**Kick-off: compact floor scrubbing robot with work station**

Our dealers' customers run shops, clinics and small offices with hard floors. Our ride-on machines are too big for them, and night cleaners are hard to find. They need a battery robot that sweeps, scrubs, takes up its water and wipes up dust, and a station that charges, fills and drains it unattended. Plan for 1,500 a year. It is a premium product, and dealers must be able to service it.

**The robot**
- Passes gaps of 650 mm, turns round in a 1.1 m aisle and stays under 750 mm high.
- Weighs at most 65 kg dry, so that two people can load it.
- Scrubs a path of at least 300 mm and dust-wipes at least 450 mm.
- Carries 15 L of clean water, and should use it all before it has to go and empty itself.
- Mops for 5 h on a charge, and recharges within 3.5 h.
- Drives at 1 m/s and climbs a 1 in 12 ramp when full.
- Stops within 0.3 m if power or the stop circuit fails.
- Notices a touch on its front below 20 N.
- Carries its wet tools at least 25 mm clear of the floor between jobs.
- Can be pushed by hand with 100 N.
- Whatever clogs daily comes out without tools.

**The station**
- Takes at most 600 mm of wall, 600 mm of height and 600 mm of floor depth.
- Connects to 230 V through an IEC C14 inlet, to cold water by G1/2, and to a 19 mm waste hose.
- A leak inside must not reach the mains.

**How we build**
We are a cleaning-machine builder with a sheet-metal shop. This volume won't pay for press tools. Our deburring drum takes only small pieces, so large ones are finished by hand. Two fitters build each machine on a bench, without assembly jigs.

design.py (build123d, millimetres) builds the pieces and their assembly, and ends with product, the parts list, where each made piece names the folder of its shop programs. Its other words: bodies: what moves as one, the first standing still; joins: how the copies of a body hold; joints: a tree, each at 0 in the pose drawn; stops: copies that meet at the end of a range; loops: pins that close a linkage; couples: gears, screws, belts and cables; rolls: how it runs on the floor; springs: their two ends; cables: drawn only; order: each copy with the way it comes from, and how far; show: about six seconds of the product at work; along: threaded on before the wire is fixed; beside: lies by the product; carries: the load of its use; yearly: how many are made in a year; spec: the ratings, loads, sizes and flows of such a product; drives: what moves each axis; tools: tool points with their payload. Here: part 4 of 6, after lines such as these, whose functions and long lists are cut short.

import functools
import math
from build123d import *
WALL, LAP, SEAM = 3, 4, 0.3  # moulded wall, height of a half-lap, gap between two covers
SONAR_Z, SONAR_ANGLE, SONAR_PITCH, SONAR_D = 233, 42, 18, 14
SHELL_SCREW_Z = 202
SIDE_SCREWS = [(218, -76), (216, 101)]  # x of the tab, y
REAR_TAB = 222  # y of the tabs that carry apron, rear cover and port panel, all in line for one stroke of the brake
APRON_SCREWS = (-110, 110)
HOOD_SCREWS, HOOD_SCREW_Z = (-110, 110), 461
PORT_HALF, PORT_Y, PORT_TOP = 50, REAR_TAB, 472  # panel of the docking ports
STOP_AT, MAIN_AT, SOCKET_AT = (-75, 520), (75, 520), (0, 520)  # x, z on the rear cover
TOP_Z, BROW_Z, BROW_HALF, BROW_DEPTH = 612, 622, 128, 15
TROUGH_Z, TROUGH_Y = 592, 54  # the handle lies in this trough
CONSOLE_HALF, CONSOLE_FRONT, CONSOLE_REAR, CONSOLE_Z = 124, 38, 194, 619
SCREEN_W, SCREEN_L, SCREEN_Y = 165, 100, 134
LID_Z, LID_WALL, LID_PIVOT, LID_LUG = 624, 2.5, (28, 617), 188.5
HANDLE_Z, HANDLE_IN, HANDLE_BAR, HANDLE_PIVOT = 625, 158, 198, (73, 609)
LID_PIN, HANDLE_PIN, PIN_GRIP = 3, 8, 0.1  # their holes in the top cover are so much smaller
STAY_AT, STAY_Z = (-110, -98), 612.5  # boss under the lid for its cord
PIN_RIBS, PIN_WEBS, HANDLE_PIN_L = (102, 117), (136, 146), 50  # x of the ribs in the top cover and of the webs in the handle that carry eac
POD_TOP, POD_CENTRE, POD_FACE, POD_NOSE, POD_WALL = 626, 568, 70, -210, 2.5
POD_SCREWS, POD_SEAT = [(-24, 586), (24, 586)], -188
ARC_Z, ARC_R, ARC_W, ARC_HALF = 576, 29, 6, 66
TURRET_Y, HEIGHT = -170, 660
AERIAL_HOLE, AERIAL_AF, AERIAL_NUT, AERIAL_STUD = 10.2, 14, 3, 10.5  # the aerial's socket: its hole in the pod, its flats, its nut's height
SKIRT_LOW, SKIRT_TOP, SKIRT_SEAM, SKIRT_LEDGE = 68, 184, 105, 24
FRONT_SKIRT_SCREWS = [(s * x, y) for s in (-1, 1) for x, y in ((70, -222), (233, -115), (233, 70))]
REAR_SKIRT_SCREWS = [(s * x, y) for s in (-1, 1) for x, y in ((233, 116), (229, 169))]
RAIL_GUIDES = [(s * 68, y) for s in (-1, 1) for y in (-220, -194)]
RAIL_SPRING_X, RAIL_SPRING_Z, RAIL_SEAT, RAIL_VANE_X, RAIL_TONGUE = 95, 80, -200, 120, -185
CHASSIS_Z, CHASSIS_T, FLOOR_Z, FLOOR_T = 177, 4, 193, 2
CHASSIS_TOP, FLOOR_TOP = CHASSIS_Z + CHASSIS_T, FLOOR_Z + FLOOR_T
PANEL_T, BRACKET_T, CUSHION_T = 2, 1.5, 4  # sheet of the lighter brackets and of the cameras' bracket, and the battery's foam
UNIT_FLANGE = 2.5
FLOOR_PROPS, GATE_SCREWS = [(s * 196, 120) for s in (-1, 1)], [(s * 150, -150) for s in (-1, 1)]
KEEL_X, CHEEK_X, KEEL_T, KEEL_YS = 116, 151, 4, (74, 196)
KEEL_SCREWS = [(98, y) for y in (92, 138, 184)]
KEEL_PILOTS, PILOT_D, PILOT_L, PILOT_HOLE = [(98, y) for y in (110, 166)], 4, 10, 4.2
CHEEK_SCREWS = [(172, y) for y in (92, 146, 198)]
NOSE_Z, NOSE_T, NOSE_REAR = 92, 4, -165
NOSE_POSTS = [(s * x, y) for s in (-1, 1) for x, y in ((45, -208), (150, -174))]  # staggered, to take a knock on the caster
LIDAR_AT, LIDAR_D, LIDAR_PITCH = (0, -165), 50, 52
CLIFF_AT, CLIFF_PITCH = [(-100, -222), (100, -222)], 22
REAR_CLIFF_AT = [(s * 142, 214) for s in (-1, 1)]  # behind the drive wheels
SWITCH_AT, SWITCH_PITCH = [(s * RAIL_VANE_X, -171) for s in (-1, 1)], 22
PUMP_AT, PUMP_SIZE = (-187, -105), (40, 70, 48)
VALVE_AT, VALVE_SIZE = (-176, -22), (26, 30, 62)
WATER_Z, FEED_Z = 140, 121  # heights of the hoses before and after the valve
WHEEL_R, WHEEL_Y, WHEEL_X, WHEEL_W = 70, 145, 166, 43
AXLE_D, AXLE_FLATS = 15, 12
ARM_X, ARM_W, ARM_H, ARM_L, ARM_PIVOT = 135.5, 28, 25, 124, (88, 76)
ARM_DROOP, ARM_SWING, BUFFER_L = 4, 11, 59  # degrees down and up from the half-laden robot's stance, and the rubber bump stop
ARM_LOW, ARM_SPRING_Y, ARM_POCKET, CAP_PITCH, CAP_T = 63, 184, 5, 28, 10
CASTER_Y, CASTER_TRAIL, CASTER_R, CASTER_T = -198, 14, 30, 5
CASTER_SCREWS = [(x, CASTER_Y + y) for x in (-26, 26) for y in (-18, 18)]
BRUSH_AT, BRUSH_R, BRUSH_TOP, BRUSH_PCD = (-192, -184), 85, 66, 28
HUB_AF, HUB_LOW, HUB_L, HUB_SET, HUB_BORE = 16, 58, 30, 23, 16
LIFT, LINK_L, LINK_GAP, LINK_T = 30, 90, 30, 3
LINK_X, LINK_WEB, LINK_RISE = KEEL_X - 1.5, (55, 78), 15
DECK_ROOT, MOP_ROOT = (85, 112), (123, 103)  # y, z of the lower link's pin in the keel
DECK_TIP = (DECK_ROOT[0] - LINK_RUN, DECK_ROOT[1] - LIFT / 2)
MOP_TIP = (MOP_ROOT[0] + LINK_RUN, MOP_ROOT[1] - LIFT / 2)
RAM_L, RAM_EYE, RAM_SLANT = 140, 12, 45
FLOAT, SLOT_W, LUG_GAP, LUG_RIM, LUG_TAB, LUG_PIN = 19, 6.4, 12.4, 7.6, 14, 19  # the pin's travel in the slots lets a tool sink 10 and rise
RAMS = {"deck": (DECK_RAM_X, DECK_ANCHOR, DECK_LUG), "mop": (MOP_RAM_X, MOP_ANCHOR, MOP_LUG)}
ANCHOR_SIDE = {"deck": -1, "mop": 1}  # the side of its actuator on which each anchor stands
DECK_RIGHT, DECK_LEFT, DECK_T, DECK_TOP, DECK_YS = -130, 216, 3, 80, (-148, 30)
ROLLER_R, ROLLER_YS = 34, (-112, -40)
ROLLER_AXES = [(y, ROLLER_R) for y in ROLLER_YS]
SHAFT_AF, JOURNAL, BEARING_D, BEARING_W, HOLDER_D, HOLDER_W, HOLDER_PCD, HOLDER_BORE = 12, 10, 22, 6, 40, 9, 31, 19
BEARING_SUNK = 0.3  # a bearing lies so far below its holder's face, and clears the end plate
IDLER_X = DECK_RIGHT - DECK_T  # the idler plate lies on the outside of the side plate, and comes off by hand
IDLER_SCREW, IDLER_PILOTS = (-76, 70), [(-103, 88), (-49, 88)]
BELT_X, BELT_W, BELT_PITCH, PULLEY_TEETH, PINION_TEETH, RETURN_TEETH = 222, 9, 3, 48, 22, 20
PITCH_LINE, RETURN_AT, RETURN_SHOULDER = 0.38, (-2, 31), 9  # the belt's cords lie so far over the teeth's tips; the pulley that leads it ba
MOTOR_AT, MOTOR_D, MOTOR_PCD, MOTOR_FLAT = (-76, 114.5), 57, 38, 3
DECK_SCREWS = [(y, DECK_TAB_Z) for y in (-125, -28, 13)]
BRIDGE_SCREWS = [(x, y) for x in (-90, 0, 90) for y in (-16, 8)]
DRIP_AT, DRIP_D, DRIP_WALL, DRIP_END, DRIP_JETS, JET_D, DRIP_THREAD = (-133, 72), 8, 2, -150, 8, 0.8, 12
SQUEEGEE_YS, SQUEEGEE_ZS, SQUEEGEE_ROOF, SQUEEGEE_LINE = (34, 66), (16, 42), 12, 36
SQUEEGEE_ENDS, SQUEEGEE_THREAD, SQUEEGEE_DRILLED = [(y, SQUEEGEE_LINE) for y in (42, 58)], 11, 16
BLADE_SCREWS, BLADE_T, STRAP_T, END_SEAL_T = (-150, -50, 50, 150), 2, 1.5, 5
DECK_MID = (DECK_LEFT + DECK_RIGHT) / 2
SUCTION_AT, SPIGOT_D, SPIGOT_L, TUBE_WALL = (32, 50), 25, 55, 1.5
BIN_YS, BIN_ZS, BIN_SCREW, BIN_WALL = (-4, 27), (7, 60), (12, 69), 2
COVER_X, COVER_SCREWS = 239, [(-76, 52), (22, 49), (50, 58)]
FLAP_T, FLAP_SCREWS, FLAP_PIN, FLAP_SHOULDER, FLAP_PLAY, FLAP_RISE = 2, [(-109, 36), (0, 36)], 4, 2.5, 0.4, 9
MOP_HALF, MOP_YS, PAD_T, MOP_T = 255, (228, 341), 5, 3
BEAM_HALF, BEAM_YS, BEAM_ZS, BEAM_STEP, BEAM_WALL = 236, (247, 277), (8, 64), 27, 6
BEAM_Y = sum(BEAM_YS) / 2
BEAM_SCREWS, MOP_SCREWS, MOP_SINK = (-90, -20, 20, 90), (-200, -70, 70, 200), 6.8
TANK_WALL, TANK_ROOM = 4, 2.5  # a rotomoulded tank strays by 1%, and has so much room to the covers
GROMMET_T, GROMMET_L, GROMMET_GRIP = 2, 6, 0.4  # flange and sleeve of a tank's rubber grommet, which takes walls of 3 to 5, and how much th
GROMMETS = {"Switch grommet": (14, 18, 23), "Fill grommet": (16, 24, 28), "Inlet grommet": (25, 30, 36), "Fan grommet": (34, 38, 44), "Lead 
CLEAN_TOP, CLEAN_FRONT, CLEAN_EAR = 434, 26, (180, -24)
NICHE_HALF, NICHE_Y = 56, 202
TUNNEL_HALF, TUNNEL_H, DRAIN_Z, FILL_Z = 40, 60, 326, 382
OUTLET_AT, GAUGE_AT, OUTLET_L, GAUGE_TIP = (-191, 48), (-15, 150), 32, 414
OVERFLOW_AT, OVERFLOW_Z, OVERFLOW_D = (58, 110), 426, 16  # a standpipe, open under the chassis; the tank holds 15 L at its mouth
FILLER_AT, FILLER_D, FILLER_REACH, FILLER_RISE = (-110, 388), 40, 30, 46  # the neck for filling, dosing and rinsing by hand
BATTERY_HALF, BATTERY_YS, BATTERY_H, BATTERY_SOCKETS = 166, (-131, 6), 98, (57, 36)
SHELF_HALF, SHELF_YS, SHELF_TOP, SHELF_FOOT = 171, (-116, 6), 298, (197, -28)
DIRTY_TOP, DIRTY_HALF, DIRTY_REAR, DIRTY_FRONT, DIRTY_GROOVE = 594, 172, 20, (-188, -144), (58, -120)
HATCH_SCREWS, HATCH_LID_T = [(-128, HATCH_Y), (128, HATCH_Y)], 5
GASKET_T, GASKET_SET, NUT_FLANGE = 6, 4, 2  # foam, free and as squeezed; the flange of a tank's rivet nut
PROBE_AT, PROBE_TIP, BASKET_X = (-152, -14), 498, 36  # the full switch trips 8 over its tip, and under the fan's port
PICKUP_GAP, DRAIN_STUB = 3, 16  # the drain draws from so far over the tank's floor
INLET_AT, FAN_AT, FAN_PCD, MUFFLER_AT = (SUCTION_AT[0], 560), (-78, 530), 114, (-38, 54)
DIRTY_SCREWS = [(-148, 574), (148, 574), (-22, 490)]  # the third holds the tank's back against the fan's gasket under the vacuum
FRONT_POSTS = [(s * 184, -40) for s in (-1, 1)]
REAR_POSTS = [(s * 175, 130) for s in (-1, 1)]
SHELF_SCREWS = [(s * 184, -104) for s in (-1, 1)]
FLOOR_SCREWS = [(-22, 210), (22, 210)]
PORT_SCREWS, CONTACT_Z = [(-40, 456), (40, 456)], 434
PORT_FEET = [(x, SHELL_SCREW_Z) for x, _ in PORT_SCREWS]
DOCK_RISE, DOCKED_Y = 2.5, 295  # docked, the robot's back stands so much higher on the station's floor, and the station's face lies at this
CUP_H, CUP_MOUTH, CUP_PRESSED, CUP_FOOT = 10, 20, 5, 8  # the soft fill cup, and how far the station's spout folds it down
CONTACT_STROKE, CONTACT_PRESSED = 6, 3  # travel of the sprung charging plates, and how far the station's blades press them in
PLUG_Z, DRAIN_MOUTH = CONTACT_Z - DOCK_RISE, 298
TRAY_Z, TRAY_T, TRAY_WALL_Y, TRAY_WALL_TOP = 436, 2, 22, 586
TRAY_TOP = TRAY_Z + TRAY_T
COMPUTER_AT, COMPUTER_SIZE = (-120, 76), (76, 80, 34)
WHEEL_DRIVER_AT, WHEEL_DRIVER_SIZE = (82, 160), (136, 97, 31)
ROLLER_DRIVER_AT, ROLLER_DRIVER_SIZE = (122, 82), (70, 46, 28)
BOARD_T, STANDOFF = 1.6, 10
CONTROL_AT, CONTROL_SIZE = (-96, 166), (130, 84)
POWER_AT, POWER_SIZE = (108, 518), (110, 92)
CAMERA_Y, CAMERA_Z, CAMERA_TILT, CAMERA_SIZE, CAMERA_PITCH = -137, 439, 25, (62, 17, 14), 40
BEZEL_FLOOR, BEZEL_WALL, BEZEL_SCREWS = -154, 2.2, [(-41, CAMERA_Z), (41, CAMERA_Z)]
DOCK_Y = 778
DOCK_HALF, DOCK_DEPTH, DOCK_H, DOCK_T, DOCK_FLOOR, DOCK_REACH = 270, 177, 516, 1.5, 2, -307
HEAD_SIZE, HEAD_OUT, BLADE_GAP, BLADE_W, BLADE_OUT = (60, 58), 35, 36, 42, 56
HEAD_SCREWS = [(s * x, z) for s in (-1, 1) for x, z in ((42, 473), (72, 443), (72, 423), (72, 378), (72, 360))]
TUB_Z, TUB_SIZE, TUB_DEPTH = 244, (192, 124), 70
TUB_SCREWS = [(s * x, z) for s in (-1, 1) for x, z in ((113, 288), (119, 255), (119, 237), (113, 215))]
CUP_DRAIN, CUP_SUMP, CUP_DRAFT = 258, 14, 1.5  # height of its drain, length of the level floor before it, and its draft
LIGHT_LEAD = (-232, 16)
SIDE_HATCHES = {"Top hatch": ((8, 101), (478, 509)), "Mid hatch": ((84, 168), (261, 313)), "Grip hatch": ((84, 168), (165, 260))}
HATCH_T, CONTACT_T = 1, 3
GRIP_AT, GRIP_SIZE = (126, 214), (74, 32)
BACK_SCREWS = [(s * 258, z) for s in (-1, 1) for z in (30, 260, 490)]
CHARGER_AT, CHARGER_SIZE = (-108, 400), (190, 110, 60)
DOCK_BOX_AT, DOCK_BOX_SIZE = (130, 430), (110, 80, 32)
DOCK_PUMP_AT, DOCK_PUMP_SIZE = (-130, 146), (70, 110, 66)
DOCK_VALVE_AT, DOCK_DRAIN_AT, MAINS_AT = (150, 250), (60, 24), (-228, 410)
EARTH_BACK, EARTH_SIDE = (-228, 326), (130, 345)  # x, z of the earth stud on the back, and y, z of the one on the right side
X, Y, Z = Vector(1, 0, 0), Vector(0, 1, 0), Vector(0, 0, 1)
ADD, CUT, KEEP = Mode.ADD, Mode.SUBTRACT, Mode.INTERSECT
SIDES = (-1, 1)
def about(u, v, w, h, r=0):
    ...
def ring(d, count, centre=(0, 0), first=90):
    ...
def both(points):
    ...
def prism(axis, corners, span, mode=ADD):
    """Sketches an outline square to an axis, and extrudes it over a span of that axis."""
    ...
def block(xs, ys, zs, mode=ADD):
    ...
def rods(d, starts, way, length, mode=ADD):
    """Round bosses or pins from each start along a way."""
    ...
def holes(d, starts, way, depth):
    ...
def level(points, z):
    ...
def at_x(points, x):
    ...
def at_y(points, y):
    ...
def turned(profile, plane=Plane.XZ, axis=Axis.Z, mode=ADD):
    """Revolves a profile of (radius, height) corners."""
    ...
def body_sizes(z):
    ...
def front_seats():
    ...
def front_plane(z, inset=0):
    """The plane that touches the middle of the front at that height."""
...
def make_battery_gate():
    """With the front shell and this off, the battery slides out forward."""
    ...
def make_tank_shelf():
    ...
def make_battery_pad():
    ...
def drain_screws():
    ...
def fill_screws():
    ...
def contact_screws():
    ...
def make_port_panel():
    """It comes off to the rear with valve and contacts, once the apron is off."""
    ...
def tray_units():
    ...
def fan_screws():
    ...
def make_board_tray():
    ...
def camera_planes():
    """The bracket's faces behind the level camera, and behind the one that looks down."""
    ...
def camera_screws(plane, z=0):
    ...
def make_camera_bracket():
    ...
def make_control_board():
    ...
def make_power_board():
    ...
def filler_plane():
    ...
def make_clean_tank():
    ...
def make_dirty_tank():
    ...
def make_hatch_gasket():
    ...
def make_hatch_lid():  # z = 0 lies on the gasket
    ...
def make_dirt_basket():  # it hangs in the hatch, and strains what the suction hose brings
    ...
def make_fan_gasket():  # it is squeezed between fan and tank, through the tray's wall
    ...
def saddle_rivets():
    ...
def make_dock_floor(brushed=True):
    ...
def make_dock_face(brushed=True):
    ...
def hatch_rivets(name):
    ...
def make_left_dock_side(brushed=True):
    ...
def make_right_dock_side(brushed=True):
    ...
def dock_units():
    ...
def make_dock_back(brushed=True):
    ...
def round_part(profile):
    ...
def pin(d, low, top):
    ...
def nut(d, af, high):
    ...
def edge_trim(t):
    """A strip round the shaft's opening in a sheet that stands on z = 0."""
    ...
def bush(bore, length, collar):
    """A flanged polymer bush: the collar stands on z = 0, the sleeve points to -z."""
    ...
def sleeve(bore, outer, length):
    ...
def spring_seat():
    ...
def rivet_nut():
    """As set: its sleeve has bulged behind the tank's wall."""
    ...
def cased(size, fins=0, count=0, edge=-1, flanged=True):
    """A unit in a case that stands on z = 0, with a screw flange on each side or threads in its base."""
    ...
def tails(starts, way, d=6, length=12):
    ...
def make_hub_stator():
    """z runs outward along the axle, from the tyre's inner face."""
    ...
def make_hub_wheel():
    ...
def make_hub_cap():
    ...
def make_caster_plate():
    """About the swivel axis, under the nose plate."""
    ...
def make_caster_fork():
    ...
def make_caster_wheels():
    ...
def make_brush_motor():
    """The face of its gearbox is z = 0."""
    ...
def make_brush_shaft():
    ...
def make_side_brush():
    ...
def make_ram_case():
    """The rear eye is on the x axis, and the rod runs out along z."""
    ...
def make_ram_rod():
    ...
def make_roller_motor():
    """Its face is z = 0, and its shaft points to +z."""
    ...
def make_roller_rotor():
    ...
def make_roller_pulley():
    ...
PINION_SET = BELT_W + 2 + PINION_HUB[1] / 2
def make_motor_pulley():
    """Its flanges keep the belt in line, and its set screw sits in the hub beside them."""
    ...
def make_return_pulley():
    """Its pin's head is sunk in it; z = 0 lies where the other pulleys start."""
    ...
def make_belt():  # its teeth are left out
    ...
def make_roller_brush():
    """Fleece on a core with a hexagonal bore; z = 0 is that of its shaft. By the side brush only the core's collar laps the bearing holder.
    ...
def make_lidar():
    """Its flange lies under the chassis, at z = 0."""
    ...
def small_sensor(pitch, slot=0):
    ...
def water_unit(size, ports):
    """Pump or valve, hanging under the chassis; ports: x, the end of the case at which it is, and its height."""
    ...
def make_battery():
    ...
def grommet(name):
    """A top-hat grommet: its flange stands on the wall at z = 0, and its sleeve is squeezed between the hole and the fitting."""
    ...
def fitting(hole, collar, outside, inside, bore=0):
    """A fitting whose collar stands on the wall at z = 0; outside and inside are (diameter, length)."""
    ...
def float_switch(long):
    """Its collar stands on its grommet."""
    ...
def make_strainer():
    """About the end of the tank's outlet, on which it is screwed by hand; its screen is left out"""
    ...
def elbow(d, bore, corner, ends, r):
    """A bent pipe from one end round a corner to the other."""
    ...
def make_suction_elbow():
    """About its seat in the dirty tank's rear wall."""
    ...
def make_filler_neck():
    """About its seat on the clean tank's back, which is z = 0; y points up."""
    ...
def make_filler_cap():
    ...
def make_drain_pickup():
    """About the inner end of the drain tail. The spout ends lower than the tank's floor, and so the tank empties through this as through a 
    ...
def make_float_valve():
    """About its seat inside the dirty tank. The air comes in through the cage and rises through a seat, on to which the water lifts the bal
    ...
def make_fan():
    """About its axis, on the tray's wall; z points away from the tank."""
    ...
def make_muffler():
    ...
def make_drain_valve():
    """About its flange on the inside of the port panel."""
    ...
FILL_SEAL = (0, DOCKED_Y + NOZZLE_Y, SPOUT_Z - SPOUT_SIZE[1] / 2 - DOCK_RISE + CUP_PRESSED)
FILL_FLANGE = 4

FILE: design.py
def make_fill_coupling():
    """About its seat in the clean tank. It is screwed to the port panel, and the station's spout slides up the cone of the soft cup on its foot."""
    panel, cup, lip = PORT_Y + PANEL_T - NICHE_Y, FILL_SEAL[1] - NICHE_Y, FILL_SEAL[2] - FILL_Z
    seal, rim = lip - CUP_H, CUP_MOUTH / 2 + 0.8
    with BuildPart() as p:
        rods(GROMMETS["Fill grommet"][0], [(0, -8, 0)], Y, panel + 8)
        prism("x", [(panel, 12), (panel, seal - CUP_FOOT), (cup + 16, seal - CUP_FOOT, 2), (cup + 16, seal), (panel + 2, seal), (panel + 2, 12)], (-16, 16))
        prism("y", about(0, 0, 52, 14, 6), (panel, panel + FILL_FLANGE))
        block((-8, 8), (panel - 12, panel), (seal - CUP_FOOT + 0.5, 8))
        rods(2 * (rim + CUP_PRESSED), [(0, cup, seal)], Z, CUP_H - CUP_PRESSED)
        add(Solid.make_cone(rim + CUP_PRESSED, rim, CUP_PRESSED, Plane((0, cup, lip - CUP_PRESSED))))
        holes(8, [(0, -8, 0)], Y, panel + 5)
        holes(7, [(0, panel - 6, 3)], -Z, 9.7 - seal)
        holes(5, [(0, panel - 9, seal - 4)], Y, cup - panel + 9)
        holes(CUP_MOUTH, [(0, cup, lip)], -Z, CUP_H + 6.8)
        holes(4, [(x, panel, 0) for x, _ in fill_screws()], Y, FILL_FLANGE)
    return p.part


def make_charge_contacts():
    """About the middle of its back."""
    with BuildPart() as p:
        face = DOCKED_Y - BLADE_OUT + CONTACT_PRESSED - PORT_Y - PANEL_T  # of its two sprung plates
        prism("y", about(0, 0, 58, 58, 10), (0, face + 3))
        rods(17, [(0, 0, 18)], -Y, 6)
        for s in SIDES:
            z = s * BLADE_GAP / 2
            prism("x", [(face, z - 4), (face + 3, z - 7), (face + 3, z + 7), (face, z + 4)], (-30, 30), CUT)  # flared, and open at both sides
        holes(4, [(x, 0, 0) for x, _ in contact_screws()], Y, 9)
    return p.part


def panel_part(head, high, deep, barrel=20):
    """A switch or socket for a hole of 22, with an M22 x 1 bush; its bezel stands on z = 0."""
    return round_part([(0, -deep), (barrel / 2, -deep), (barrel / 2, -12), (11, -12), (11, 0), (14, 0), (14, 3), (head / 2 - 2, 3.5), (head / 2, high * 0.6), (head / 2, high, 1), (0, high)])


def make_screen():
    with BuildPart() as p:
        prism("z", about(0, 0, SCREEN_W, SCREEN_L, 4), (0, 1.8))
        prism("z", about(0, 0, SCREEN_W - 14, SCREEN_L - 12, 2), (-14, 0))
    return p.part


def make_camera():
    w, h, deep = CAMERA_SIZE
    with BuildPart() as p:
        prism("z", about(0, 0, w, h, 6), (0, deep))
        holes(9, [(x, 0, deep) for x in (-21, -2, 19)], -Z, 0.8)
        holes(3, level(pair([(0, 0)], CAMERA_PITCH), 0), Z, 6)
    return p.part


def make_sonar():
    """Two transducers on an oval plate, which is curved to the corner."""
    r = body_sizes(SONAR_Z)["nose"] + 0.6
    with BuildPart() as p:
        prism("z", about(0, 0, 44, 25, 12.4), (-3, 1.5))
        with BuildPart(mode=KEEP):
            rods(2 * r + 3, [(0, -20, -r + 0.05)], Y, 40)
            holes(2 * r, [(0, -20, -r + 0.05)], Y, 40)
        rods(SONAR_D - 0.1, level(pair([(0, 0)], SONAR_PITCH), -14), Z, 15.6)
    return p.part


def make_aerial():
    """It is screwed on its socket by hand, and comes off before the top cover does."""
    high = HEIGHT - POD_TOP
    room, deep = AERIAL_AF / 2 + 2, AERIAL_NUT + 0.5  # its foot hides the socket's nut
    return round_part([(0, AERIAL_STUD + 1), (5, AERIAL_STUD + 1), (5, deep), (room, deep), (room, 0), (30, 0), (30, 6, 1), (20, 6), (19.5, high - 11), (18, high - 11), (17.5, high, 3), (0, high)])


def make_aerial_socket():
    """z = 0 is the top of the pod, whose wall the nut clamps against the socket's hexagon collar."""
    with BuildPart() as p:
        turned([(0, -12), (3, -12), (3, -POD_WALL), (5, -POD_WALL), (5, AERIAL_STUD), (0, AERIAL_STUD)])
        hexagon(AERIAL_AF, -POD_WALL - 3, -POD_WALL)
    return p.part


def flat_part(w, l, t):
    with BuildPart() as p:
        prism("z", about(0, 0, w, l, 1), (0, t))
    return p.part


def make_pull():
    """A recessed pull; its rim stands on z = 0."""
    w, h = GRIP_SIZE
    with BuildPart() as p:
        prism("z", about(0, 0, w, h, h / 2 - 0.1), (0, 1))
        prism("z", about(0, 0, w - 6.2, h - 6.2, h / 2 - 3.2), (-18, 0))
        for s in SIDES:
            prism("x", [(s * (h / 2 - 3.3), -HATCH_T - 0.1), (s * (h / 2 - 2.5), -HATCH_T - 0.1), (s * (h / 2 - 3.3), -HATCH_T - 5)], (-8, 8))
        prism("z", about(0, 0, w - 9, h - 9, h / 2 - 4.6), (-16.5, 1), CUT)
    return p.part

def make_station_light():
    """Its lead leaves through a moulded grommet."""
    with BuildPart() as p:
        prism("z", about(0, 13, 484, 11, 1), (0, 1.5))
        rods(4.8, [(*LIGHT_LEAD, 0)], -Z, 6)
    return p.part


def make_beacon():
    with BuildPart() as p:
        prism("z", about(0, 0, 16.8, 7.8, 3.8), (0, 2))
        prism("z", about(0, 0, 26, 14, 2), (-10, 0))
    return p.part


def make_nozzle():
    """About its mouth under the spout."""
    with BuildPart() as p:
        turned([(3, 0), (4.95, 0), (4.95, 6), (3, 6)])
        elbow(8, 5, (0, 0, 14), ((0, 0, 5), (0, 22, 14)), 6)
        rods(9.9, [(0, 0, 4)], Z, 2)
        holes(5, [(0, 0, 0)], Z, 6)
    return p.part


def make_inlet_valve():
    """z = 0 lies on the inside of the back; the G1/2 inlet points to -z."""
    with BuildPart() as p:
        prism("z", about(0, 0, 50, 28, 6), (0, 8))
        rods(21, [(0, 0, -18)], Z, 66)
        block((-15, 15), (8, 44), (12, 44))
        rods(8, [(0, 0, 48)], Z, 14)
        holes(5, [(0, 0, -18)], Z, 80)
        holes(4, level(pair([(0, 0)], 38), 0), Z, 8)
    return p.part


def make_drain_pump():
    _, l, h = DOCK_PUMP_SIZE
    with BuildPart() as p:
        add(cased(DOCK_PUMP_SIZE, flanged=False))
        for end in SIDES:
            tails([(0, end * l / 2, h - 16)], Y * end, 14, 16)
    return p.part


def make_mains_inlet():
    with BuildPart() as p:
        prism("z", about(0, 0, 32, 52, 2), (0, 2.5))
        prism("z", about(0, 0, 27.8, 47.8, 1), (-28, 0))
        for s in SIDES:
            prism("x", [(s * 23.8, -DOCK_T - 0.1), (s * 24.7, -DOCK_T - 0.1), (s * 23.8, -DOCK_T - 6)], (-8, 8))
        prism("z", about(0, -11, 23, 16, 2), (-15, 2.5), CUT)
    return p.part


# ================================================================ where things go
def seat(point, out=Z, x_dir=None):
    """The place of a piece whose z axis points out from a point."""
    return Plane(point, x_dir=x_dir, z_dir=out).location


def docked(points):
    return [Vector(point) + Y * DOCK_Y for point in points]


DOCK = Location((0, DOCK_Y, 0))
SIDE_NAMES = {-1: "right", 1: "left"}

AERIAL_UP = X.cross(Vector(0, 75, 1)).normalized()  # square to the pod's drafted top
SHAFT_X = IDLER_X + BEARING_W + BEARING_SUNK
DRIP_AIM = Vector(0, ROLLER_YS[0] - DRIP_AT[0], ROLLER_R + 16 - DRIP_AT[1])
LINKS = {"deck lower link": (DECK_ROOT, DECK_TIP, 1), "deck upper link": (link_pins(DECK_ROOT)[1], link_pins(DECK_TIP)[1], 1),
         "mop lower link": (MOP_ROOT, MOP_TIP, -1), "mop upper link": (link_pins(MOP_ROOT)[1], link_pins(MOP_TIP)[1], 1)}


def link_place(root, tip, up):
    """A link's web lies on top and near the tool, or, turned over, underneath and near the keel."""
    a, b = (Vector(0, *point) for point in ((root, tip) if up > 0 else (tip, root)))
    along = (b - a).normalized()
    normal = X.cross(along) * math.copysign(1, X.cross(along).Z * up)
    return seat(a, normal, along.cross(normal))


def ram_place(x, anchor, lug):
    return seat((x, *anchor), Vector(0, *lug) - Vector(0, *anchor), X)


def wheel_place(side, out=0):
    return seat((side * (WHEEL_X + out), WHEEL_Y, WHEEL_R), X * side, Y)


def holder_places(sunk=0):
    return [seat((x + way * sunk, *axis), X * way, Y * way) for x, way in ((DECK_LEFT, -1), (IDLER_X, 1)) for axis in ROLLER_AXES]


def rivet_nut_places():
    return ([seat((*at, CLEAN_TOP)) for at in REAR_POSTS] + [seat((x, DIRTY_REAR, z), Y) for x, z in DIRTY_SCREWS] + [seat((*at, DIRTY_TOP)) for at in HATCH_SCREWS])


def tape_place(side):
    (y0, z0), (y1, z1) = light_slot()
    plane = side_plane(side, 1.5)
    return seat(plane.from_local_coords(((y0 + y1) / 2, (z0 + z1) / 2, 0)), plane.z_dir * -side, plane.x_dir * (z0 - z1) - plane.y_dir * (y0 - y1))


def pod_top():
    return seat((0, TURRET_Y, POD_TOP + 0.1), AERIAL_UP, X)


def on_back(at):
    return DOCK * seat((at[0], DOCK_DEPTH - DOCK_T, at[1]), -Y, X)


# Cased units: place, size, fins, sockets, the edge that has them, and whether it has flanges.
UNITS = {"Computer": (Pos(*COMPUTER_AT, TRAY_TOP), COMPUTER_SIZE, 9, 8, -1), "Wheel driver": (Pos(*WHEEL_DRIVER_AT, TRAY_TOP), WHEEL_DRIVER_SIZE, 11, 5, -1),
         "Roller driver": (Pos(*ROLLER_DRIVER_AT, TRAY_TOP), ROLLER_DRIVER_SIZE, 5, 3, 1), "Charger": (on_back(CHARGER_AT), CHARGER_SIZE, 12, 2, -1, False),
         "Station controller": (on_back(DOCK_BOX_AT), DOCK_BOX_SIZE, 0, 8, -1, False)}
CONTROL_PLACE, POWER_PLACE = Pos(*CONTROL_AT, TRAY_Z + STANDOFF), seat((POWER_AT[0], TRAY_WALL_Y + STANDOFF, POWER_AT[1]), Y, -X)


def unit(name):
    return UNITS[name][0] * cased(*UNITS[name][1:])


def rows(points, out):
    return [(point, out) for point in points]


def sided(points, x, outward=1):
    """Screws on both sides, whose heads look outward or inward."""
    return [((side * x, y, z), X * side * outward) for side in SIDES for y, z in points]


PIN_X, WASHER_T, COVER_SEATS = LINK_X - 3.5, 1.6, level(FRONT_POSTS, TOP_Z) + level(REAR_POSTS, TROUGH_Z)
# Fasteners by the joint that they make: the piece, the body that carries it, and for each the seat of its head and the way that the head looks.
# Screws in metal have a locking patch on their thread, which is left out
FASTENERS = {
    "keels": ("Screw M6x12", "frame", rows(level(both(KEEL_SCREWS + CHEEK_SCREWS), CHASSIS_Z - KEEL_T), -Z)),
    "anchors": ("Screw M5x10", "frame", rows(level(anchor_screws(), CHASSIS_Z - 3), -Z)),
    **{name + " pivot": ("Arm pivot", "frame", rows(at_x([ARM_PIVOT], s * (CHEEK_X + KEEL_T)), X * s)) for s, name in SIDE_NAMES.items()},
    **{SIDE_NAMES[s] + " axle": ("Clamp screw", SIDE_NAMES[s] + " arm", rows([(s * ARM_X, WHEEL_Y + u * CAP_PITCH / 2, WHEEL_R - AXLE_D / 2 - CAP_T) for u in SIDES], -Z)) for s in SIDES},
    "deck roots": ("Link pin", "frame", sided(link_pins(DECK_ROOT), PIN_X, -1)),
    "mop roots": ("Link pin", "frame", sided(link_pins(MOP_ROOT), PIN_X, -1)),
    "deck tips": ("Link pin", "deck", sided(link_pins(DECK_TIP), PIN_X, -1)),
    "mop tips": ("Link pin", "mop", sided(link_pins(MOP_TIP), PIN_X, -1)),
    "ram anchors": ("Ram pin", "frame", [((x - ANCHOR_SIDE[name] * RAM_EYE / 2, *anchor), X * -ANCHOR_SIDE[name]) for name, (x, anchor, _) in RAMS.items()]),
    **{name + " lug": ("Lug pin", name + " pin", rows([(x + LUG_PIN / 2, *lug)], X)) for name, (x, _, lug) in RAMS.items()},
    "lidar": ("Screw M3x6", "frame", rows(level(lidar_screws(), CHASSIS_Z - 3), -Z)),
    "water": ("Screw M3x6", "frame", rows(level(feet(PUMP_AT, PUMP_SIZE) + feet(VALVE_AT, VALVE_SIZE), CHASSIS_Z - UNIT_FLANGE), -Z)),
    "caster": ("Screw M5x10", "frame", rows(level(CASTER_SCREWS, NOSE_Z + NOSE_T), Z)),
    "brush motor": ("Screw M3x8", "frame", rows(level(ring(BRUSH_PCD, 4, BRUSH_AT, 45), NOSE_Z), -Z)),
    "cliff": ("Screw M3x6", "frame", rows(level(pair(CLIFF_AT, CLIFF_PITCH), NOSE_Z + NOSE_T + 3), Z)),
    "rear cliff": ("Screw M3x6", "frame", rows(level(pair(REAR_CLIFF_AT, CLIFF_PITCH), CHASSIS_Z - 3), -Z)),
    "switches": ("Screw M3x6", "frame", rows(level(pair(SWITCH_AT, SWITCH_PITCH), NOSE_Z - 3), -Z)),
    "spring pegs": ("Spring peg", "frame", rows([(s * RAIL_SPRING_X, NOSE_REAR + 2 + NOSE_T - 4, RAIL_SPRING_Z) for s in SIDES], -Y)),
    "nose feet": ("Screw M6x16", "frame", rows(level(NOSE_POSTS, NOSE_Z), -Z)),
    "nose heads": ("Screw M6x16", "frame", rows(level(NOSE_POSTS, CHASSIS_TOP), Z)),
    "bumper": ("Bumper pin", "frame", rows(level(RAIL_GUIDES, NOSE_Z - 4), -Z)),
    "hub": ("Hub set screw", "side brush", rows([(BRUSH_AT[0], BRUSH_AT[1] + 8.5, HUB_LOW + HUB_SET)], Y)),
    "side brush": ("Brush knob", "side brush", rows(level([BRUSH_AT], HUB_LOW - 3), -Z)),
    "skirts": ("Screw M3x6", "frame", rows(level(FRONT_SKIRT_SCREWS + REAR_SKIRT_SCREWS, SKIRT_TOP), Z)),
    "drive holders": ("Screw M4x10", "deck", rows(at_x(holder_screws(), DECK_LEFT + DECK_T), X)),
    "idler holders": ("Screw M4x10", "deck", rows(at_x(holder_screws(), IDLER_X - DECK_T), -X)),
    "roller motor": ("Screw M4x8", "deck", rows(at_x(ring(MOTOR_PCD, 4, MOTOR_AT, 45), DECK_LEFT + DECK_T), X)),
    "drive plate": ("Screw M4x8", "deck", rows(at_x(DECK_SCREWS, DECK_LEFT + DECK_T), X)),
    "side plate": ("Screw M4x8", "deck", rows(at_x(DECK_SCREWS, IDLER_X), -X)),
    "idler plate": ("Idler knob", "deck", rows(at_x([IDLER_SCREW], IDLER_X - DECK_T), -X)),
    "return pulley": ("Return pin", "deck", rows(at_x([RETURN_AT], DECK_LEFT + DECK_T + RETURN_SHOULDER), X)),
    "squeegee left": ("Screw M5x12", "deck", rows(at_x(SQUEEGEE_ENDS, DECK_LEFT + DECK_T), X)),
    "squeegee right": ("Screw M5x12", "deck", rows(at_x(SQUEEGEE_ENDS, IDLER_X), -X)),
    "blades": ("Screw M4x10", "deck", [((DECK_MID + x, y + s * (BLADE_T + STRAP_T), SQUEEGEE_LINE), Y * s) for s, y in zip(SIDES, SQUEEGEE_YS) for x in BLADE_SCREWS]),
    "drip bar": ("Screw M5x12", "deck", rows(at_x([DRIP_AT], DECK_LEFT + DECK_T), X)),
    "deck bridge": ("Screw M4x8", "deck", rows(level(BRIDGE_SCREWS, DECK_TOP + LINK_T), Z)),
    "belt cover": ("Screw M3x6", "deck", rows(at_x(COVER_SCREWS, DECK_LEFT + DECK_T + 2.5), X)),
    "flap": ("Flap pin", "deck", rows(at_x(FLAP_SCREWS, COVER_X + FLAP_SHOULDER), X)),
    "flap inserts": ("Insert", "deck", rows(at_x(FLAP_SCREWS, COVER_X), X)),
    "debris tray": ("Tray knob", "deck", rows(at_x([BIN_SCREW], IDLER_X - BIN_WALL), -X)),
    **{name + " pulley": ("Pulley set screw", name, rows([(BELT_X + 5, y, ROLLER_R + DRIVE_JOURNAL / 2 + 10)], Z)) for name, y in zip(("front roller", "rear roller"), ROLLER_YS)},
    "motor pulley": ("Motor set screw", "roller rotor", rows([(BELT_X + PINION_SET, MOTOR_AT[0], MOTOR_AT[1] - MOTOR_FLAT - 5)], -Z)),
    "mop bridge": ("Screw M4x10", "mop", rows([(x, BEAM_Y, BEAM_ZS[1] + LINK_T) for x in BEAM_SCREWS], Z)),
    "mop plate": ("Sunk screw", "mop", rows([(x, BEAM_Y, PAD_T + 0.05) for x in MOP_SCREWS], -Z)),
    "shelf": ("Screw M6x16", "frame", rows(level(SHELF_SCREWS, FLOOR_TOP + 2), Z)),
    "gate": ("Screw M6x12", "frame", rows(level(GATE_SCREWS, FLOOR_TOP), Z)),
    "body floor": ("Screw M6x12", "frame", rows(level(FLOOR_SCREWS, FLOOR_TOP), Z)),
    "port feet": ("Screw M4x6", "frame", rows(at_y(PORT_FEET, PORT_Y + PANEL_T), Y)),
    "drain valve": ("Screw M4x8", "frame", rows(at_y(drain_screws(), PORT_Y + 2), Y)),
    "contacts": ("Screw M4x8", "frame", rows(at_y(contact_screws(), PORT_Y), -Y)),
    "fill coupling": ("Screw M4x6", "frame", rows(at_y(fill_screws(), PORT_Y), -Y)),
    "port panel": ("Screw M4x6", "frame", rows(at_y(PORT_SCREWS, PORT_Y + 2), Y)),
    "tray units": ("Screw M3x6", "frame", rows(level(tray_units(), TRAY_TOP + UNIT_FLANGE), Z)),
    "control board": ("Screw M3x6", "frame", rows(level(corners_of(CONTROL_AT, CONTROL_SIZE), TRAY_Z + STANDOFF + BOARD_T), Z)),
    "power board": ("Screw M3x6", "frame", rows(at_y(corners_of(POWER_AT, POWER_SIZE), TRAY_WALL_Y + STANDOFF + BOARD_T), Y)),
    "dirty tank": ("Screw M6x12", "frame", rows(at_y(DIRTY_SCREWS, TRAY_WALL_Y + TRAY_T), Y)),
    "fan": ("Lock nut M4", "frame", rows(at_y(fan_screws(), TRAY_WALL_Y + TRAY_T + 3), Y)),
    "hatch": ("Hatch knob", "frame", rows(level(HATCH_SCREWS, DIRTY_TOP + GASKET_SET + HATCH_LID_T), Z)),
    "lid cord": ("Tapping screw 3.5x9.5", "lid", rows([(*STAY_AT, STAY_Z)], -Z)),
    "cameras": ("Screw M3x6", "frame", [(point, -plane.z_dir) for plane in camera_planes() for point in camera_screws(plane, -1.5)]),
    "camera bracket": ("Tapping screw 2.9x9.5", "frame", rows(at_y(BEZEL_SCREWS, CAMERA_Y + 1.5), Y)),
    "pod": ("Tapping screw 3.5x13", "frame", rows(at_y(POD_SCREWS, POD_SEAT + 2.5), Y)),
    "front shell": ("Screw M4x8", "frame", rows([Vector(point) - Y * 2.5 for point in front_seats()], -Y)),
    "side panels": ("Screw M4x8", "frame", [((s * (x + 2.5), y, SHELL_SCREW_Z), X * s) for s in SIDES for x, y in SIDE_SCREWS]),
    "apron": ("Screw M4x8", "frame", rows([(x, REAR_TAB + 2.5, SHELL_SCREW_Z) for x in APRON_SCREWS], Y)),
    "rear cover": ("Screw M4x8", "frame", rows([(x, REAR_TAB + 2.5, HOOD_SCREW_Z) for x in HOOD_SCREWS], Y)),
    "top cover": ("Screw M6x16", "frame", rows([Vector(point) + Z * WASHER_T for point in COVER_SEATS], Z)),
    "station face": ("Tapping screw 2.9x9.5", "station", rows(docked(at_y(HEAD_SCREWS + TUB_SCREWS, 0)), -Y)),
    **{name: ("Rivet", "station", [(Vector(point) + Y * DOCK_Y, out) for point, out in sided(hatch_rivets(name), DOCK_HALF + HATCH_T)]) for name in SIDE_HATCHES},
    "saddles": ("Rivet", "station", [(point + Y * DOCK_Y, out) for point, out in saddle_rivets()]),
    "station units": ("Screw M4x8", "station", rows(docked(at_y(dock_units() + pair([DOCK_VALVE_AT], 38), DOCK_DEPTH)), Y)),
    "station back": ("Screw M3x6", "station", rows(docked(at_y(BACK_SCREWS, DOCK_DEPTH)), Y)),
    "back earth": ("Lock nut M4", "station", rows(docked(at_y([EARTH_BACK], DOCK_DEPTH - DOCK_T)), -Y)),
    "side earth": ("Lock nut M4", "station", rows(docked(at_x([EARTH_SIDE], DOCK_T - DOCK_HALF)), X)),
}


def far_side(kind, grip, *joints):
    """Nuts or studs in line with the fasteners of these joints, so far behind their heads."""
    return kind, FASTENERS[joints[0]][1], [(Vector(point) - out * grip, -out) for joint in joints for point, out in FASTENERS[joint][2]]


def near_side(kind, gap, *joints):
    """The same, looking the way that those fasteners look."""
    kind, carrier, seats = far_side(kind, gap, *joints)
    return kind, carrier, [(point, -out) for point, out in seats]


LINK_SHOULDER = KEEL_X - PIN_X  # the pin's shoulder and its lock nut clamp the sheet between them
# Nuts, studs and standoffs that are pressed into a sheet: the sheet, or the right and the left one, and the entry as above.
CLINCHED = {
    "keel nuts": (["Chassis"], far_side("Clinch nut M6", KEEL_T + CHASSIS_T, "keels")),
    "buffer nuts": (["Chassis"], ("Clinch nut M6", "frame", rows(level(both([(ARM_X, ARM_SPRING_Y)]), CHASSIS_TOP), Z))),
    "anchor nuts": (["Chassis"], far_side("Clinch nut M5", LINK_T + CHASSIS_T, "anchors")),
    "floor standoffs": (["Chassis"], ("Floor standoff", "frame", rows(level(spacers(), CHASSIS_Z), Z))),
    "keel pilots": (["Chassis"], ("Pilot pin", "frame", rows(level(both(KEEL_PILOTS), CHASSIS_TOP), -Z))),
    "hood nuts": (["Deck hood"], far_side("Hard clinch nut M4", DECK_T + PANEL_T, "drive plate", "side plate", "deck bridge")),
    "tray nut": (["Side plate"], far_side("Hard clinch nut M4", DECK_T + BIN_WALL, "debris tray")),
    "idler nut": (["Side plate"], far_side("Hard clinch nut M5", 2 * DECK_T, "idler plate")),
    "idler pilots": (["Side plate"], ("Pilot pin", "deck", rows(at_x(IDLER_PILOTS, DECK_RIGHT), -X))),
    "floor nuts": (["Body floor"], far_side("Clinch nut M4", FLOOR_T + 2.5, "side panels", "apron")),
    "foot nuts": (["Body floor"], far_side("Clinch nut M4", FLOOR_T + PANEL_T, "port feet")),
    "gate nuts": (["Battery gate"], far_side("Clinch nut M4", FLOOR_T + 2.5, "front shell")),
    "panel nuts": (["Board tray"], far_side("Clinch nut M4", TRAY_T + PANEL_T, "port panel")),
    "cover nuts": (["Board tray"], far_side("Clinch nut M4", TRAY_T + 2.5, "rear cover")),
    "unit nuts": (["Board tray"], far_side("Clinch nut M3", TRAY_T + UNIT_FLANGE, "tray units")),
    "board standoffs": (["Board tray"], near_side("Standoff", STANDOFF + BOARD_T, "control board", "power board")),
    "fan studs": (["Board tray"], near_side("Clinch stud", TRAY_T + 3, "fan")),
    "back nuts": (["Station right side", "Station left side"], far_side("Clinch nut M3", 2 * DOCK_T, "station back")),
    "back stud": (["Station back"], near_side("Clinch stud", DOCK_T, "back earth")),
    "side stud": (["Station right side"], near_side("Clinch stud", DOCK_T, "side earth")),
}
FASTENERS |= {name: entry for name, (_, entry) in CLINCHED.items()}
FASTENERS |= {
    **{name + " pivot nut": far_side("Lock nut M8", CHEEK_X + KEEL_T - KEEL_X, name + " pivot") for name in SIDE_NAMES.values()},
    **{f"{name} {end} nuts": far_side("Lock nut M6", LINK_SHOULDER + t, f"{name} {end}s") for name in RAMS for end, t in (("root", KEEL_T), ("tip", LINK_T))},
    "bumper nuts": far_side("Lock nut M6", 4 + NOSE_T, "bumper"),
    "anchor pin nuts": far_side("Lock nut M5", RAM_EYE + LINK_T, "ram anchors"),
    **{name + " lug nut": far_side("Lock nut M5", LUG_PIN, name + " lug") for name in RAMS},
}


def screws(name, shape):
    """Every copy of one kind of fastener, in its place."""
    return [seat(point, out) * shape for kind, _, seats in FASTENERS.values() if kind == name for point, out in seats]


def fasteners_of(joint):
    """The copies that make a joint, each with the way that its head looks."""
    kind, first = FASTENERS[joint][0], 1
    for name, (other, _, seats) in FASTENERS.items():
        if name == joint:
            return [(f"{kind}-{first + k}", out) for k, (_, out) in enumerate(seats)]
        first += len(seats) * (other == kind)


def each(shape, places):
    return [place * shape for place in places]


if __name__ == "__main__":
    light_planes = [side_plane(side, 0.5).location for side in SIDES]
    wheel_places = [wheel_place(side) for side in SIDES]
    ram_places = [ram_place(*ram) for ram in RAMS.values()]
    shaft_places = [seat((SHAFT_X, *axis), X, Y) for axis in ROLLER_AXES]
    blade_y = [SQUEEGEE_YS[0], SQUEEGEE_YS[1] + BLADE_T, SQUEEGEE_YS[0] - BLADE_T, SQUEEGEE_YS[1] + BLADE_T + STRAP_T]
    blade_places = [seat((DECK_MID, y, SQUEEGEE_LINE), -Y, X) for y in blade_y]
    panel_places = [rear_plane(*at).location for at in (STOP_AT, MAIN_AT, SOCKET_AT)]
    hatch_places = [DOCK * Pos(x, 0, 0) for x in (-DOCK_HALF - 1, DOCK_HALF)]
    cup_place = DOCK * Pos(0, TUB_DEPTH, CUP_DRAIN) * Rot(CUP_DRAFT, 0, 0)
    assembly = Compound(children=[
        Location() * make_chassis(),  # Chassis-1
        Location() * make_left_keel(),  # Left keel-1
        Location() * make_right_keel(),  # Right keel-1
        Location() * make_left_cheek(),  # Left cheek-1
        Location() * make_right_cheek(),  # Right cheek-1
        *each(make_wheel_arm(), [Pos(s * ARM_X, *ARM_PIVOT) for s in SIDES]),  # Wheel arm
        *each(bush(10, 9, 18), [seat((s * ARM_X + u * ARM_W / 2, *ARM_PIVOT), X * u) for s in SIDES for u in SIDES]),  # Arm bush
        *each(make_axle_cap(), [Pos(s * ARM_X, WHEEL_Y, WHEEL_R - AXLE_D / 2) for s in SIDES]),  # Axle cap
        *each(make_wheel_spring(), [Pos(s * ARM_X, ARM_SPRING_Y, CHASSIS_Z - WHEEL_SPRING["fitted_length"]) for s in SIDES]),  # Wheel spring
        *each(round_part([(0, -8), (3, -8), (3, 0), (8, 0), (7, BUFFER_L, 3), (0, BUFFER_L)]), [seat((s * ARM_X, ARM_SPRING_Y, CHASSIS_Z), -Z) for s in SIDES]),  # Spring buffer
        *each(spring_seat(), [Pos(s * ARM_X, ARM_SPRING_Y, ARM_LOW + ARM_H - ARM_POCKET) for s in SIDES]),  # Spring seat
        *each(make_hub_stator(), wheel_places),  # Hub motor stator
        *each(make_hub_wheel(), wheel_places),  # Hub motor wheel
        *each(make_hub_cap(), [wheel_place(s, WHEEL_W - 1) for s in SIDES]),  # Hub motor cap
        Location() * make_nose_plate(),  # Nose plate-1
        *each(make_nose_post(), [Pos(*at, NOSE_Z + NOSE_T) for at in NOSE_POSTS]),  # Nose post
        Pos(0, CASTER_Y, NOSE_Z) * make_caster_plate(),  # Caster plate-1
        Pos(0, CASTER_Y, NOSE_Z) * make_caster_fork(),  # Caster fork-1
        seat((0, CASTER_Y - CASTER_TRAIL, CASTER_R), X) * make_caster_wheels(),  # Caster wheels-1
        Pos(*BRUSH_AT, NOSE_Z + NOSE_T) * make_brush_motor(),  # Brush motor-1
        Pos(*BRUSH_AT, NOSE_Z + NOSE_T) * make_brush_shaft(),  # Brush motor shaft-1
        Pos(*BRUSH_AT, HUB_LOW) * make_brush_hub(),  # Brush hub-1
        Pos(*BRUSH_AT, 0) * make_side_brush(),  # Side brush-1
        Location() * make_bumper(),  # Bumper-1
        *each(make_bumper_spring(), [seat((s * RAIL_SPRING_X, RAIL_SEAT, RAIL_SPRING_Z), Y) for s in SIDES]),  # Bumper spring
        *each(small_sensor(SWITCH_PITCH, 4), [seat((*at, NOSE_Z), -Z, X) for at in SWITCH_AT]),  # Bumper switch
        *each(small_sensor(CLIFF_PITCH), [Pos(*at, NOSE_Z + NOSE_T) for at in CLIFF_AT]),  # Cliff sensor
        *each(small_sensor(CLIFF_PITCH), [seat((*at, CHASSIS_Z), -Z, X) for at in REAR_CLIFF_AT]),  # Rear cliff sensor
        Pos(*LIDAR_AT, CHASSIS_Z) * make_lidar(),  # Lidar-1
        seat((*PUMP_AT, CHASSIS_Z), -Z, X) * water_unit(PUMP_SIZE, [(-11, -1, WATER_Z), (11, -1, WATER_Z)]),  # Water pump-1
        seat((*VALVE_AT, CHASSIS_Z), -Z, X) * water_unit(VALVE_SIZE, [(0, 1, WATER_Z), (0, 1, FEED_Z)]),  # Water valve-1
        *each(make_lift_link(), [link_place(*link) for link in LINKS.values()]),  # Lift link
        *each(bush(8, LINK_T, 15), [seat((s * LINK_X, *at), X * s) for root, tip, _ in LINKS.values() for at in (root, tip) for s in SIDES]),  # Link bush
        *each(make_ram_anchor(), [seat((x, *anchor), Z, X * ANCHOR_SIDE[name]) for name, (x, anchor, _) in RAMS.items()]),  # Ram anchor
        *each(make_ram_case(), ram_places),  # Lift actuator
        *each(make_ram_rod(), ram_places),  # Lift actuator rod
        Location() * make_deck_hood(),  # Deck hood-1
        Location() * make_deck_bridge(),  # Deck bridge-1
        *each(make_deck_lug(), [Pos(x, 0, 0) for x in lug_xs("deck")]),  # Deck lug
        Location() * make_drive_plate(),  # Drive plate-1
        Location() * make_side_plate(),  # Side plate-1
        Location() * make_idler_plate(),  # Idler plate-1
        *each(make_bearing_holder(), holder_places()),  # Bearing holder
        *each(sleeve(14.3, BEARING_D, BEARING_W), holder_places(BEARING_SUNK)),  # Bearing outer ring
        *each(sleeve(JOURNAL, 13.8, BEARING_W), holder_places(BEARING_SUNK)),  # Bearing inner ring
        *each(make_roller_shaft(), shaft_places),  # Roller shaft
        *each(make_roller_brush(), shaft_places),  # Roller brush
        *each(make_roller_pulley(), [seat((BELT_X, *axis), X, Y) for axis in ROLLER_AXES]),  # Roller pulley
        seat((DECK_LEFT, *MOTOR_AT), X, Y) * make_roller_motor(),  # Roller motor-1
        seat((DECK_LEFT, *MOTOR_AT), X, Y) * make_roller_rotor(),  # Roller motor rotor-1
        seat((BELT_X, *MOTOR_AT), X, Y) * make_motor_pulley(),  # Motor pulley-1
        seat((BELT_X, *RETURN_AT), X, Y) * make_return_pulley(),  # Return pulley-1
        Location() * make_belt(),  # Belt-1
        Location() * make_belt_cover(),  # Belt cover-1
        Location() * make_splash_flap(),  # Splash flap-1
        Location() * make_debris_tray(),  # Debris tray-1
        Location() * make_squeegee_body(),  # Squeegee body-1
        *each(make_end_seal(), [seat((x, sum(SQUEEGEE_YS) / 2, 0), X, Y) for x in (DECK_RIGHT + 0.5, DECK_LEFT - 0.5 - END_SEAL_T)]),  # End seal
        blade_places[0] * make_front_blade(),  # Front blade-1
        blade_places[1] * make_rear_blade(),  # Rear blade-1
        blade_places[2] * make_tray_rail(),  # Tray rail-1
        blade_places[3] * make_blade_strap(),  # Blade strap-1
        Pos(*SUCTION_AT, SQUEEGEE_ZS[1] - SQUEEGEE_ROOF) * make_suction_spigot(),  # Suction spigot-1
        seat((DECK_LEFT, *DRIP_AT), -X, DRIP_AIM) * make_drip_bar(),  # Drip bar-1
        Location() * make_mop_beam(),  # Mop beam-1
        Location() * make_mop_bridge(),  # Mop bridge-1
        *each(make_mop_lug(), [Pos(x, 0, 0) for x in lug_xs("mop")]),  # Mop lug
        Location() * make_left_beam_cap(),  # Left beam cap-1
        Location() * make_right_beam_cap(),  # Right beam cap-1
        Pos(0, 0, PAD_T) * make_mop_plate(),  # Mop plate-1
        Location() * make_mop_pad(),  # Mop pad-1
        Location() * make_front_skirt(),  # Front skirt-1
        Location() * make_rear_skirt(),  # Rear skirt-1
        Location() * make_body_floor(),  # Body floor-1
        Location() * make_battery_gate(),  # Battery gate-1
        Pos(0, 0, CHASSIS_Z) * edge_trim(CHASSIS_T),  # Chassis trim-1
        *each(edge_trim(FLOOR_T), [Pos(0, 0, z) for z in (FLOOR_Z, TRAY_Z)]),  # Edge trim
        Pos(0, 0, FLOOR_TOP) * make_battery(),  # Battery-1
        Pos(0, sum(BATTERY_YS) / 2, SHELF_TOP - 6) * make_battery_pad(),  # Battery pad-1
        Location() * make_tank_shelf(),  # Tank shelf-1

        *each(pin(6, -25, 0), [Pos(*at, FLOOR_TOP + 14) for at in FRONT_POSTS] + [Pos(*at, TRAY_TOP + 13) for at in FRONT_POSTS + REAR_POSTS]),  # Stud M6x25
        *each(make_tank_post(), [Pos(*at, FLOOR_TOP + 2) for at in FRONT_POSTS]),  # Tank post
        *each(make_front_post(), [Pos(*at, TRAY_TOP) for at in FRONT_POSTS]),  # Front post
        *each(make_rear_post(), [Pos(*at, TRAY_TOP) for at in REAR_POSTS]),  # Rear post
        Location() * make_clean_tank(),  # Clean tank-1
        Location() * make_dirty_tank(),  # Dirty tank-1
        *each(rivet_nut(), rivet_nut_places()),  # Tank nut
        seat((*OUTLET_AT, FLOOR_TOP), -Z) * fitting(10, 14, (12, OUTLET_L), (10, 7), 6),  # Tank outlet-1
        Pos(*OUTLET_AT, FLOOR_TOP - OUTLET_L) * make_strainer(),  # Outlet strainer-1
        seat((*OVERFLOW_AT, FLOOR_TOP), -Z) * fitting(OVERFLOW_D, OVERFLOW_D + 8, (OVERFLOW_D, 25), (OVERFLOW_D, OVERFLOW_Z - FLOOR_TOP), OVERFLOW_D - 3),  # Overflow pipe-1
        filler_plane().location * make_filler_neck(),  # Filler neck-1
        filler_plane().location * seat((0, FILLER_RISE, FILLER_REACH), Y) * make_filler_cap(),  # Filler cap-1
        *each(grommet("Switch grommet"), [Pos(*GAUGE_AT, CLEAN_TOP), Pos(*PROBE_AT, DIRTY_TOP)]),  # Switch grommet
        seat((0, NICHE_Y, FILL_Z), Y) * grommet("Fill grommet"),  # Fill grommet-1
        seat((INLET_AT[0], DIRTY_REAR, INLET_AT[1]), Y) * grommet("Inlet grommet"),  # Inlet grommet-1
        seat((FAN_AT[0], DIRTY_REAR - TANK_WALL, FAN_AT[1]), -Y) * grommet("Fan grommet"),  # Fan grommet-1
        Pos(*GAUGE_AT, CLEAN_TOP + GROMMET_T) * float_switch(CLEAN_TOP + GROMMET_T - GAUGE_TIP),  # Level gauge-1
        Pos(*PROBE_AT, DIRTY_TOP + GROMMET_T) * float_switch(DIRTY_TOP + GROMMET_T - PROBE_TIP),  # Full switch-1
        seat((0, DIRTY_REAR, DRAIN_Z), Y) * fitting(30, 35, (25, 26), (28, DRAIN_STUB), 20),  # Drain tail-1
        Pos(0, DIRTY_REAR - DRAIN_STUB, DRAIN_Z) * make_drain_pickup(),  # Drain pickup-1
        Pos(0, NICHE_Y, FILL_Z) * make_fill_coupling(),  # Fill coupling-1
        Pos(INLET_AT[0], DIRTY_REAR, INLET_AT[1]) * make_suction_elbow(),  # Suction elbow-1
        Pos(FAN_AT[0], DIRTY_REAR - TANK_WALL, FAN_AT[1]) * make_float_valve(),  # Float valve-1
        Location() * make_dirt_basket(),  # Dirt basket-1
        Pos(0, 0, DIRTY_TOP) * make_hatch_gasket(),  # Hatch gasket-1
        Pos(0, 0, DIRTY_TOP + GASKET_SET) * make_hatch_lid(),  # Hatch lid-1
        *each(sleeve(6, 18, GASKET_SET - NUT_FLANGE), [Pos(*at, DIRTY_TOP + NUT_FLANGE) for at in HATCH_SCREWS]),  # Hatch washer
        Location() * make_port_panel(),  # Port panel-1
        Pos(0, PORT_Y, DRAIN_Z) * make_drain_valve(),  # Drain valve-1
        Pos(0, PORT_Y + PANEL_T, PLUG_Z) * make_charge_contacts(),  # Charge contacts-1
        Location() * make_board_tray(),  # Board tray-1
        seat((FAN_AT[0], DIRTY_REAR, FAN_AT[1]), Y, -X) * make_fan_gasket(),  # Fan gasket-1
        seat((FAN_AT[0], TRAY_WALL_Y + TRAY_T, FAN_AT[1]), Y, -X) * make_fan(),  # Suction fan-1
        Pos(*MUFFLER_AT, FAN_AT[1] - 68) * make_muffler(),  # Muffler-1
        unit("Computer"),  # Computer-1
        unit("Wheel driver"),  # Wheel driver-1
        unit("Roller driver"),  # Roller driver-1
        CONTROL_PLACE * make_control_board(),  # Control board-1
        POWER_PLACE * make_power_board(),  # Power board-1
        Location() * make_front_shell(),  # Front shell-1
        Location() * make_centre_strip(),  # Centre strip-1
        Location() * make_camera_bezel(),  # Camera bezel-1
        Location() * make_camera_bracket(),  # Camera bracket-1
        *each(make_camera(), [plane.location for plane in camera_planes()]),  # Depth camera
        *each(make_sonar(), [sonar_plane(side).location for side in SIDES]),  # Sonar
        Location() * make_pod(),  # Pod-1
        Location() * make_light_arc(),  # Light arc-1
        front_plane(ARC_Z - 22).location * flat_part(40, 12, 3),  # Pod lamp-1
        pod_top() * make_aerial(),  # Aerial-1
        pod_top() * make_aerial_socket(),  # Aerial socket-1
        pod_top() * nut(10, AERIAL_AF, AERIAL_NUT),  # Aerial nut-1
        Location() * (left_panel := make_left_panel()),  # Left panel-1
        Location() * mirror_of(left_panel),  # Right panel-1
        *each(make_side_light(), light_planes),  # Side light
        *each(flat_part(8, 225, 1), [tape_place(side) for side in SIDES]),  # LED tape
        Location() * make_rear_apron(),  # Rear apron-1
        Location() * make_rear_cover(),  # Rear cover-1
        panel_places[0] * panel_part(36, 20, 42),  # Stop button-1
        panel_places[1] * panel_part(24, 7, 30),  # Main switch-1
        panel_places[2] * panel_part(26, 8, 24),  # Charge socket-1
        *each(nut(22, 25, 4), [place * Pos(0, 0, -WALL - 4) for place in panel_places] + [on_back(DOCK_DRAIN_AT)]),  # Panel nut
        Location() * make_top_cover(),  # Top cover-1
        *each(sleeve(6.4, 18, WASHER_T), [Pos(*at) for at in COVER_SEATS]),  # Cover washer
        Pos(0, SCREEN_Y, CONSOLE_Z - 1.2) * make_screen(),  # Screen-1
        Location() * make_lid(),  # Lid-1
        *each(pin(LID_PIN, 0, 16), [seat((s * (LID_LUG - 5), *LID_PIVOT), X * s) for s in SIDES]),  # Lid pin
        Location() * make_handle(),  # Handle-1
        *each(pin(HANDLE_PIN, 0, HANDLE_PIN_L), [seat((s * (PIN_RIBS[0] - 3), *HANDLE_PIVOT), X * s) for s in SIDES]),  # Handle pin
        DOCK * make_dock_floor(),  # Station floor-1
        DOCK * make_dock_face(),  # Station face-1
        DOCK * make_left_dock_side(),  # Station left side-1
        DOCK * make_right_dock_side(),  # Station right side-1
        DOCK * make_dock_back(),  # Station back-1
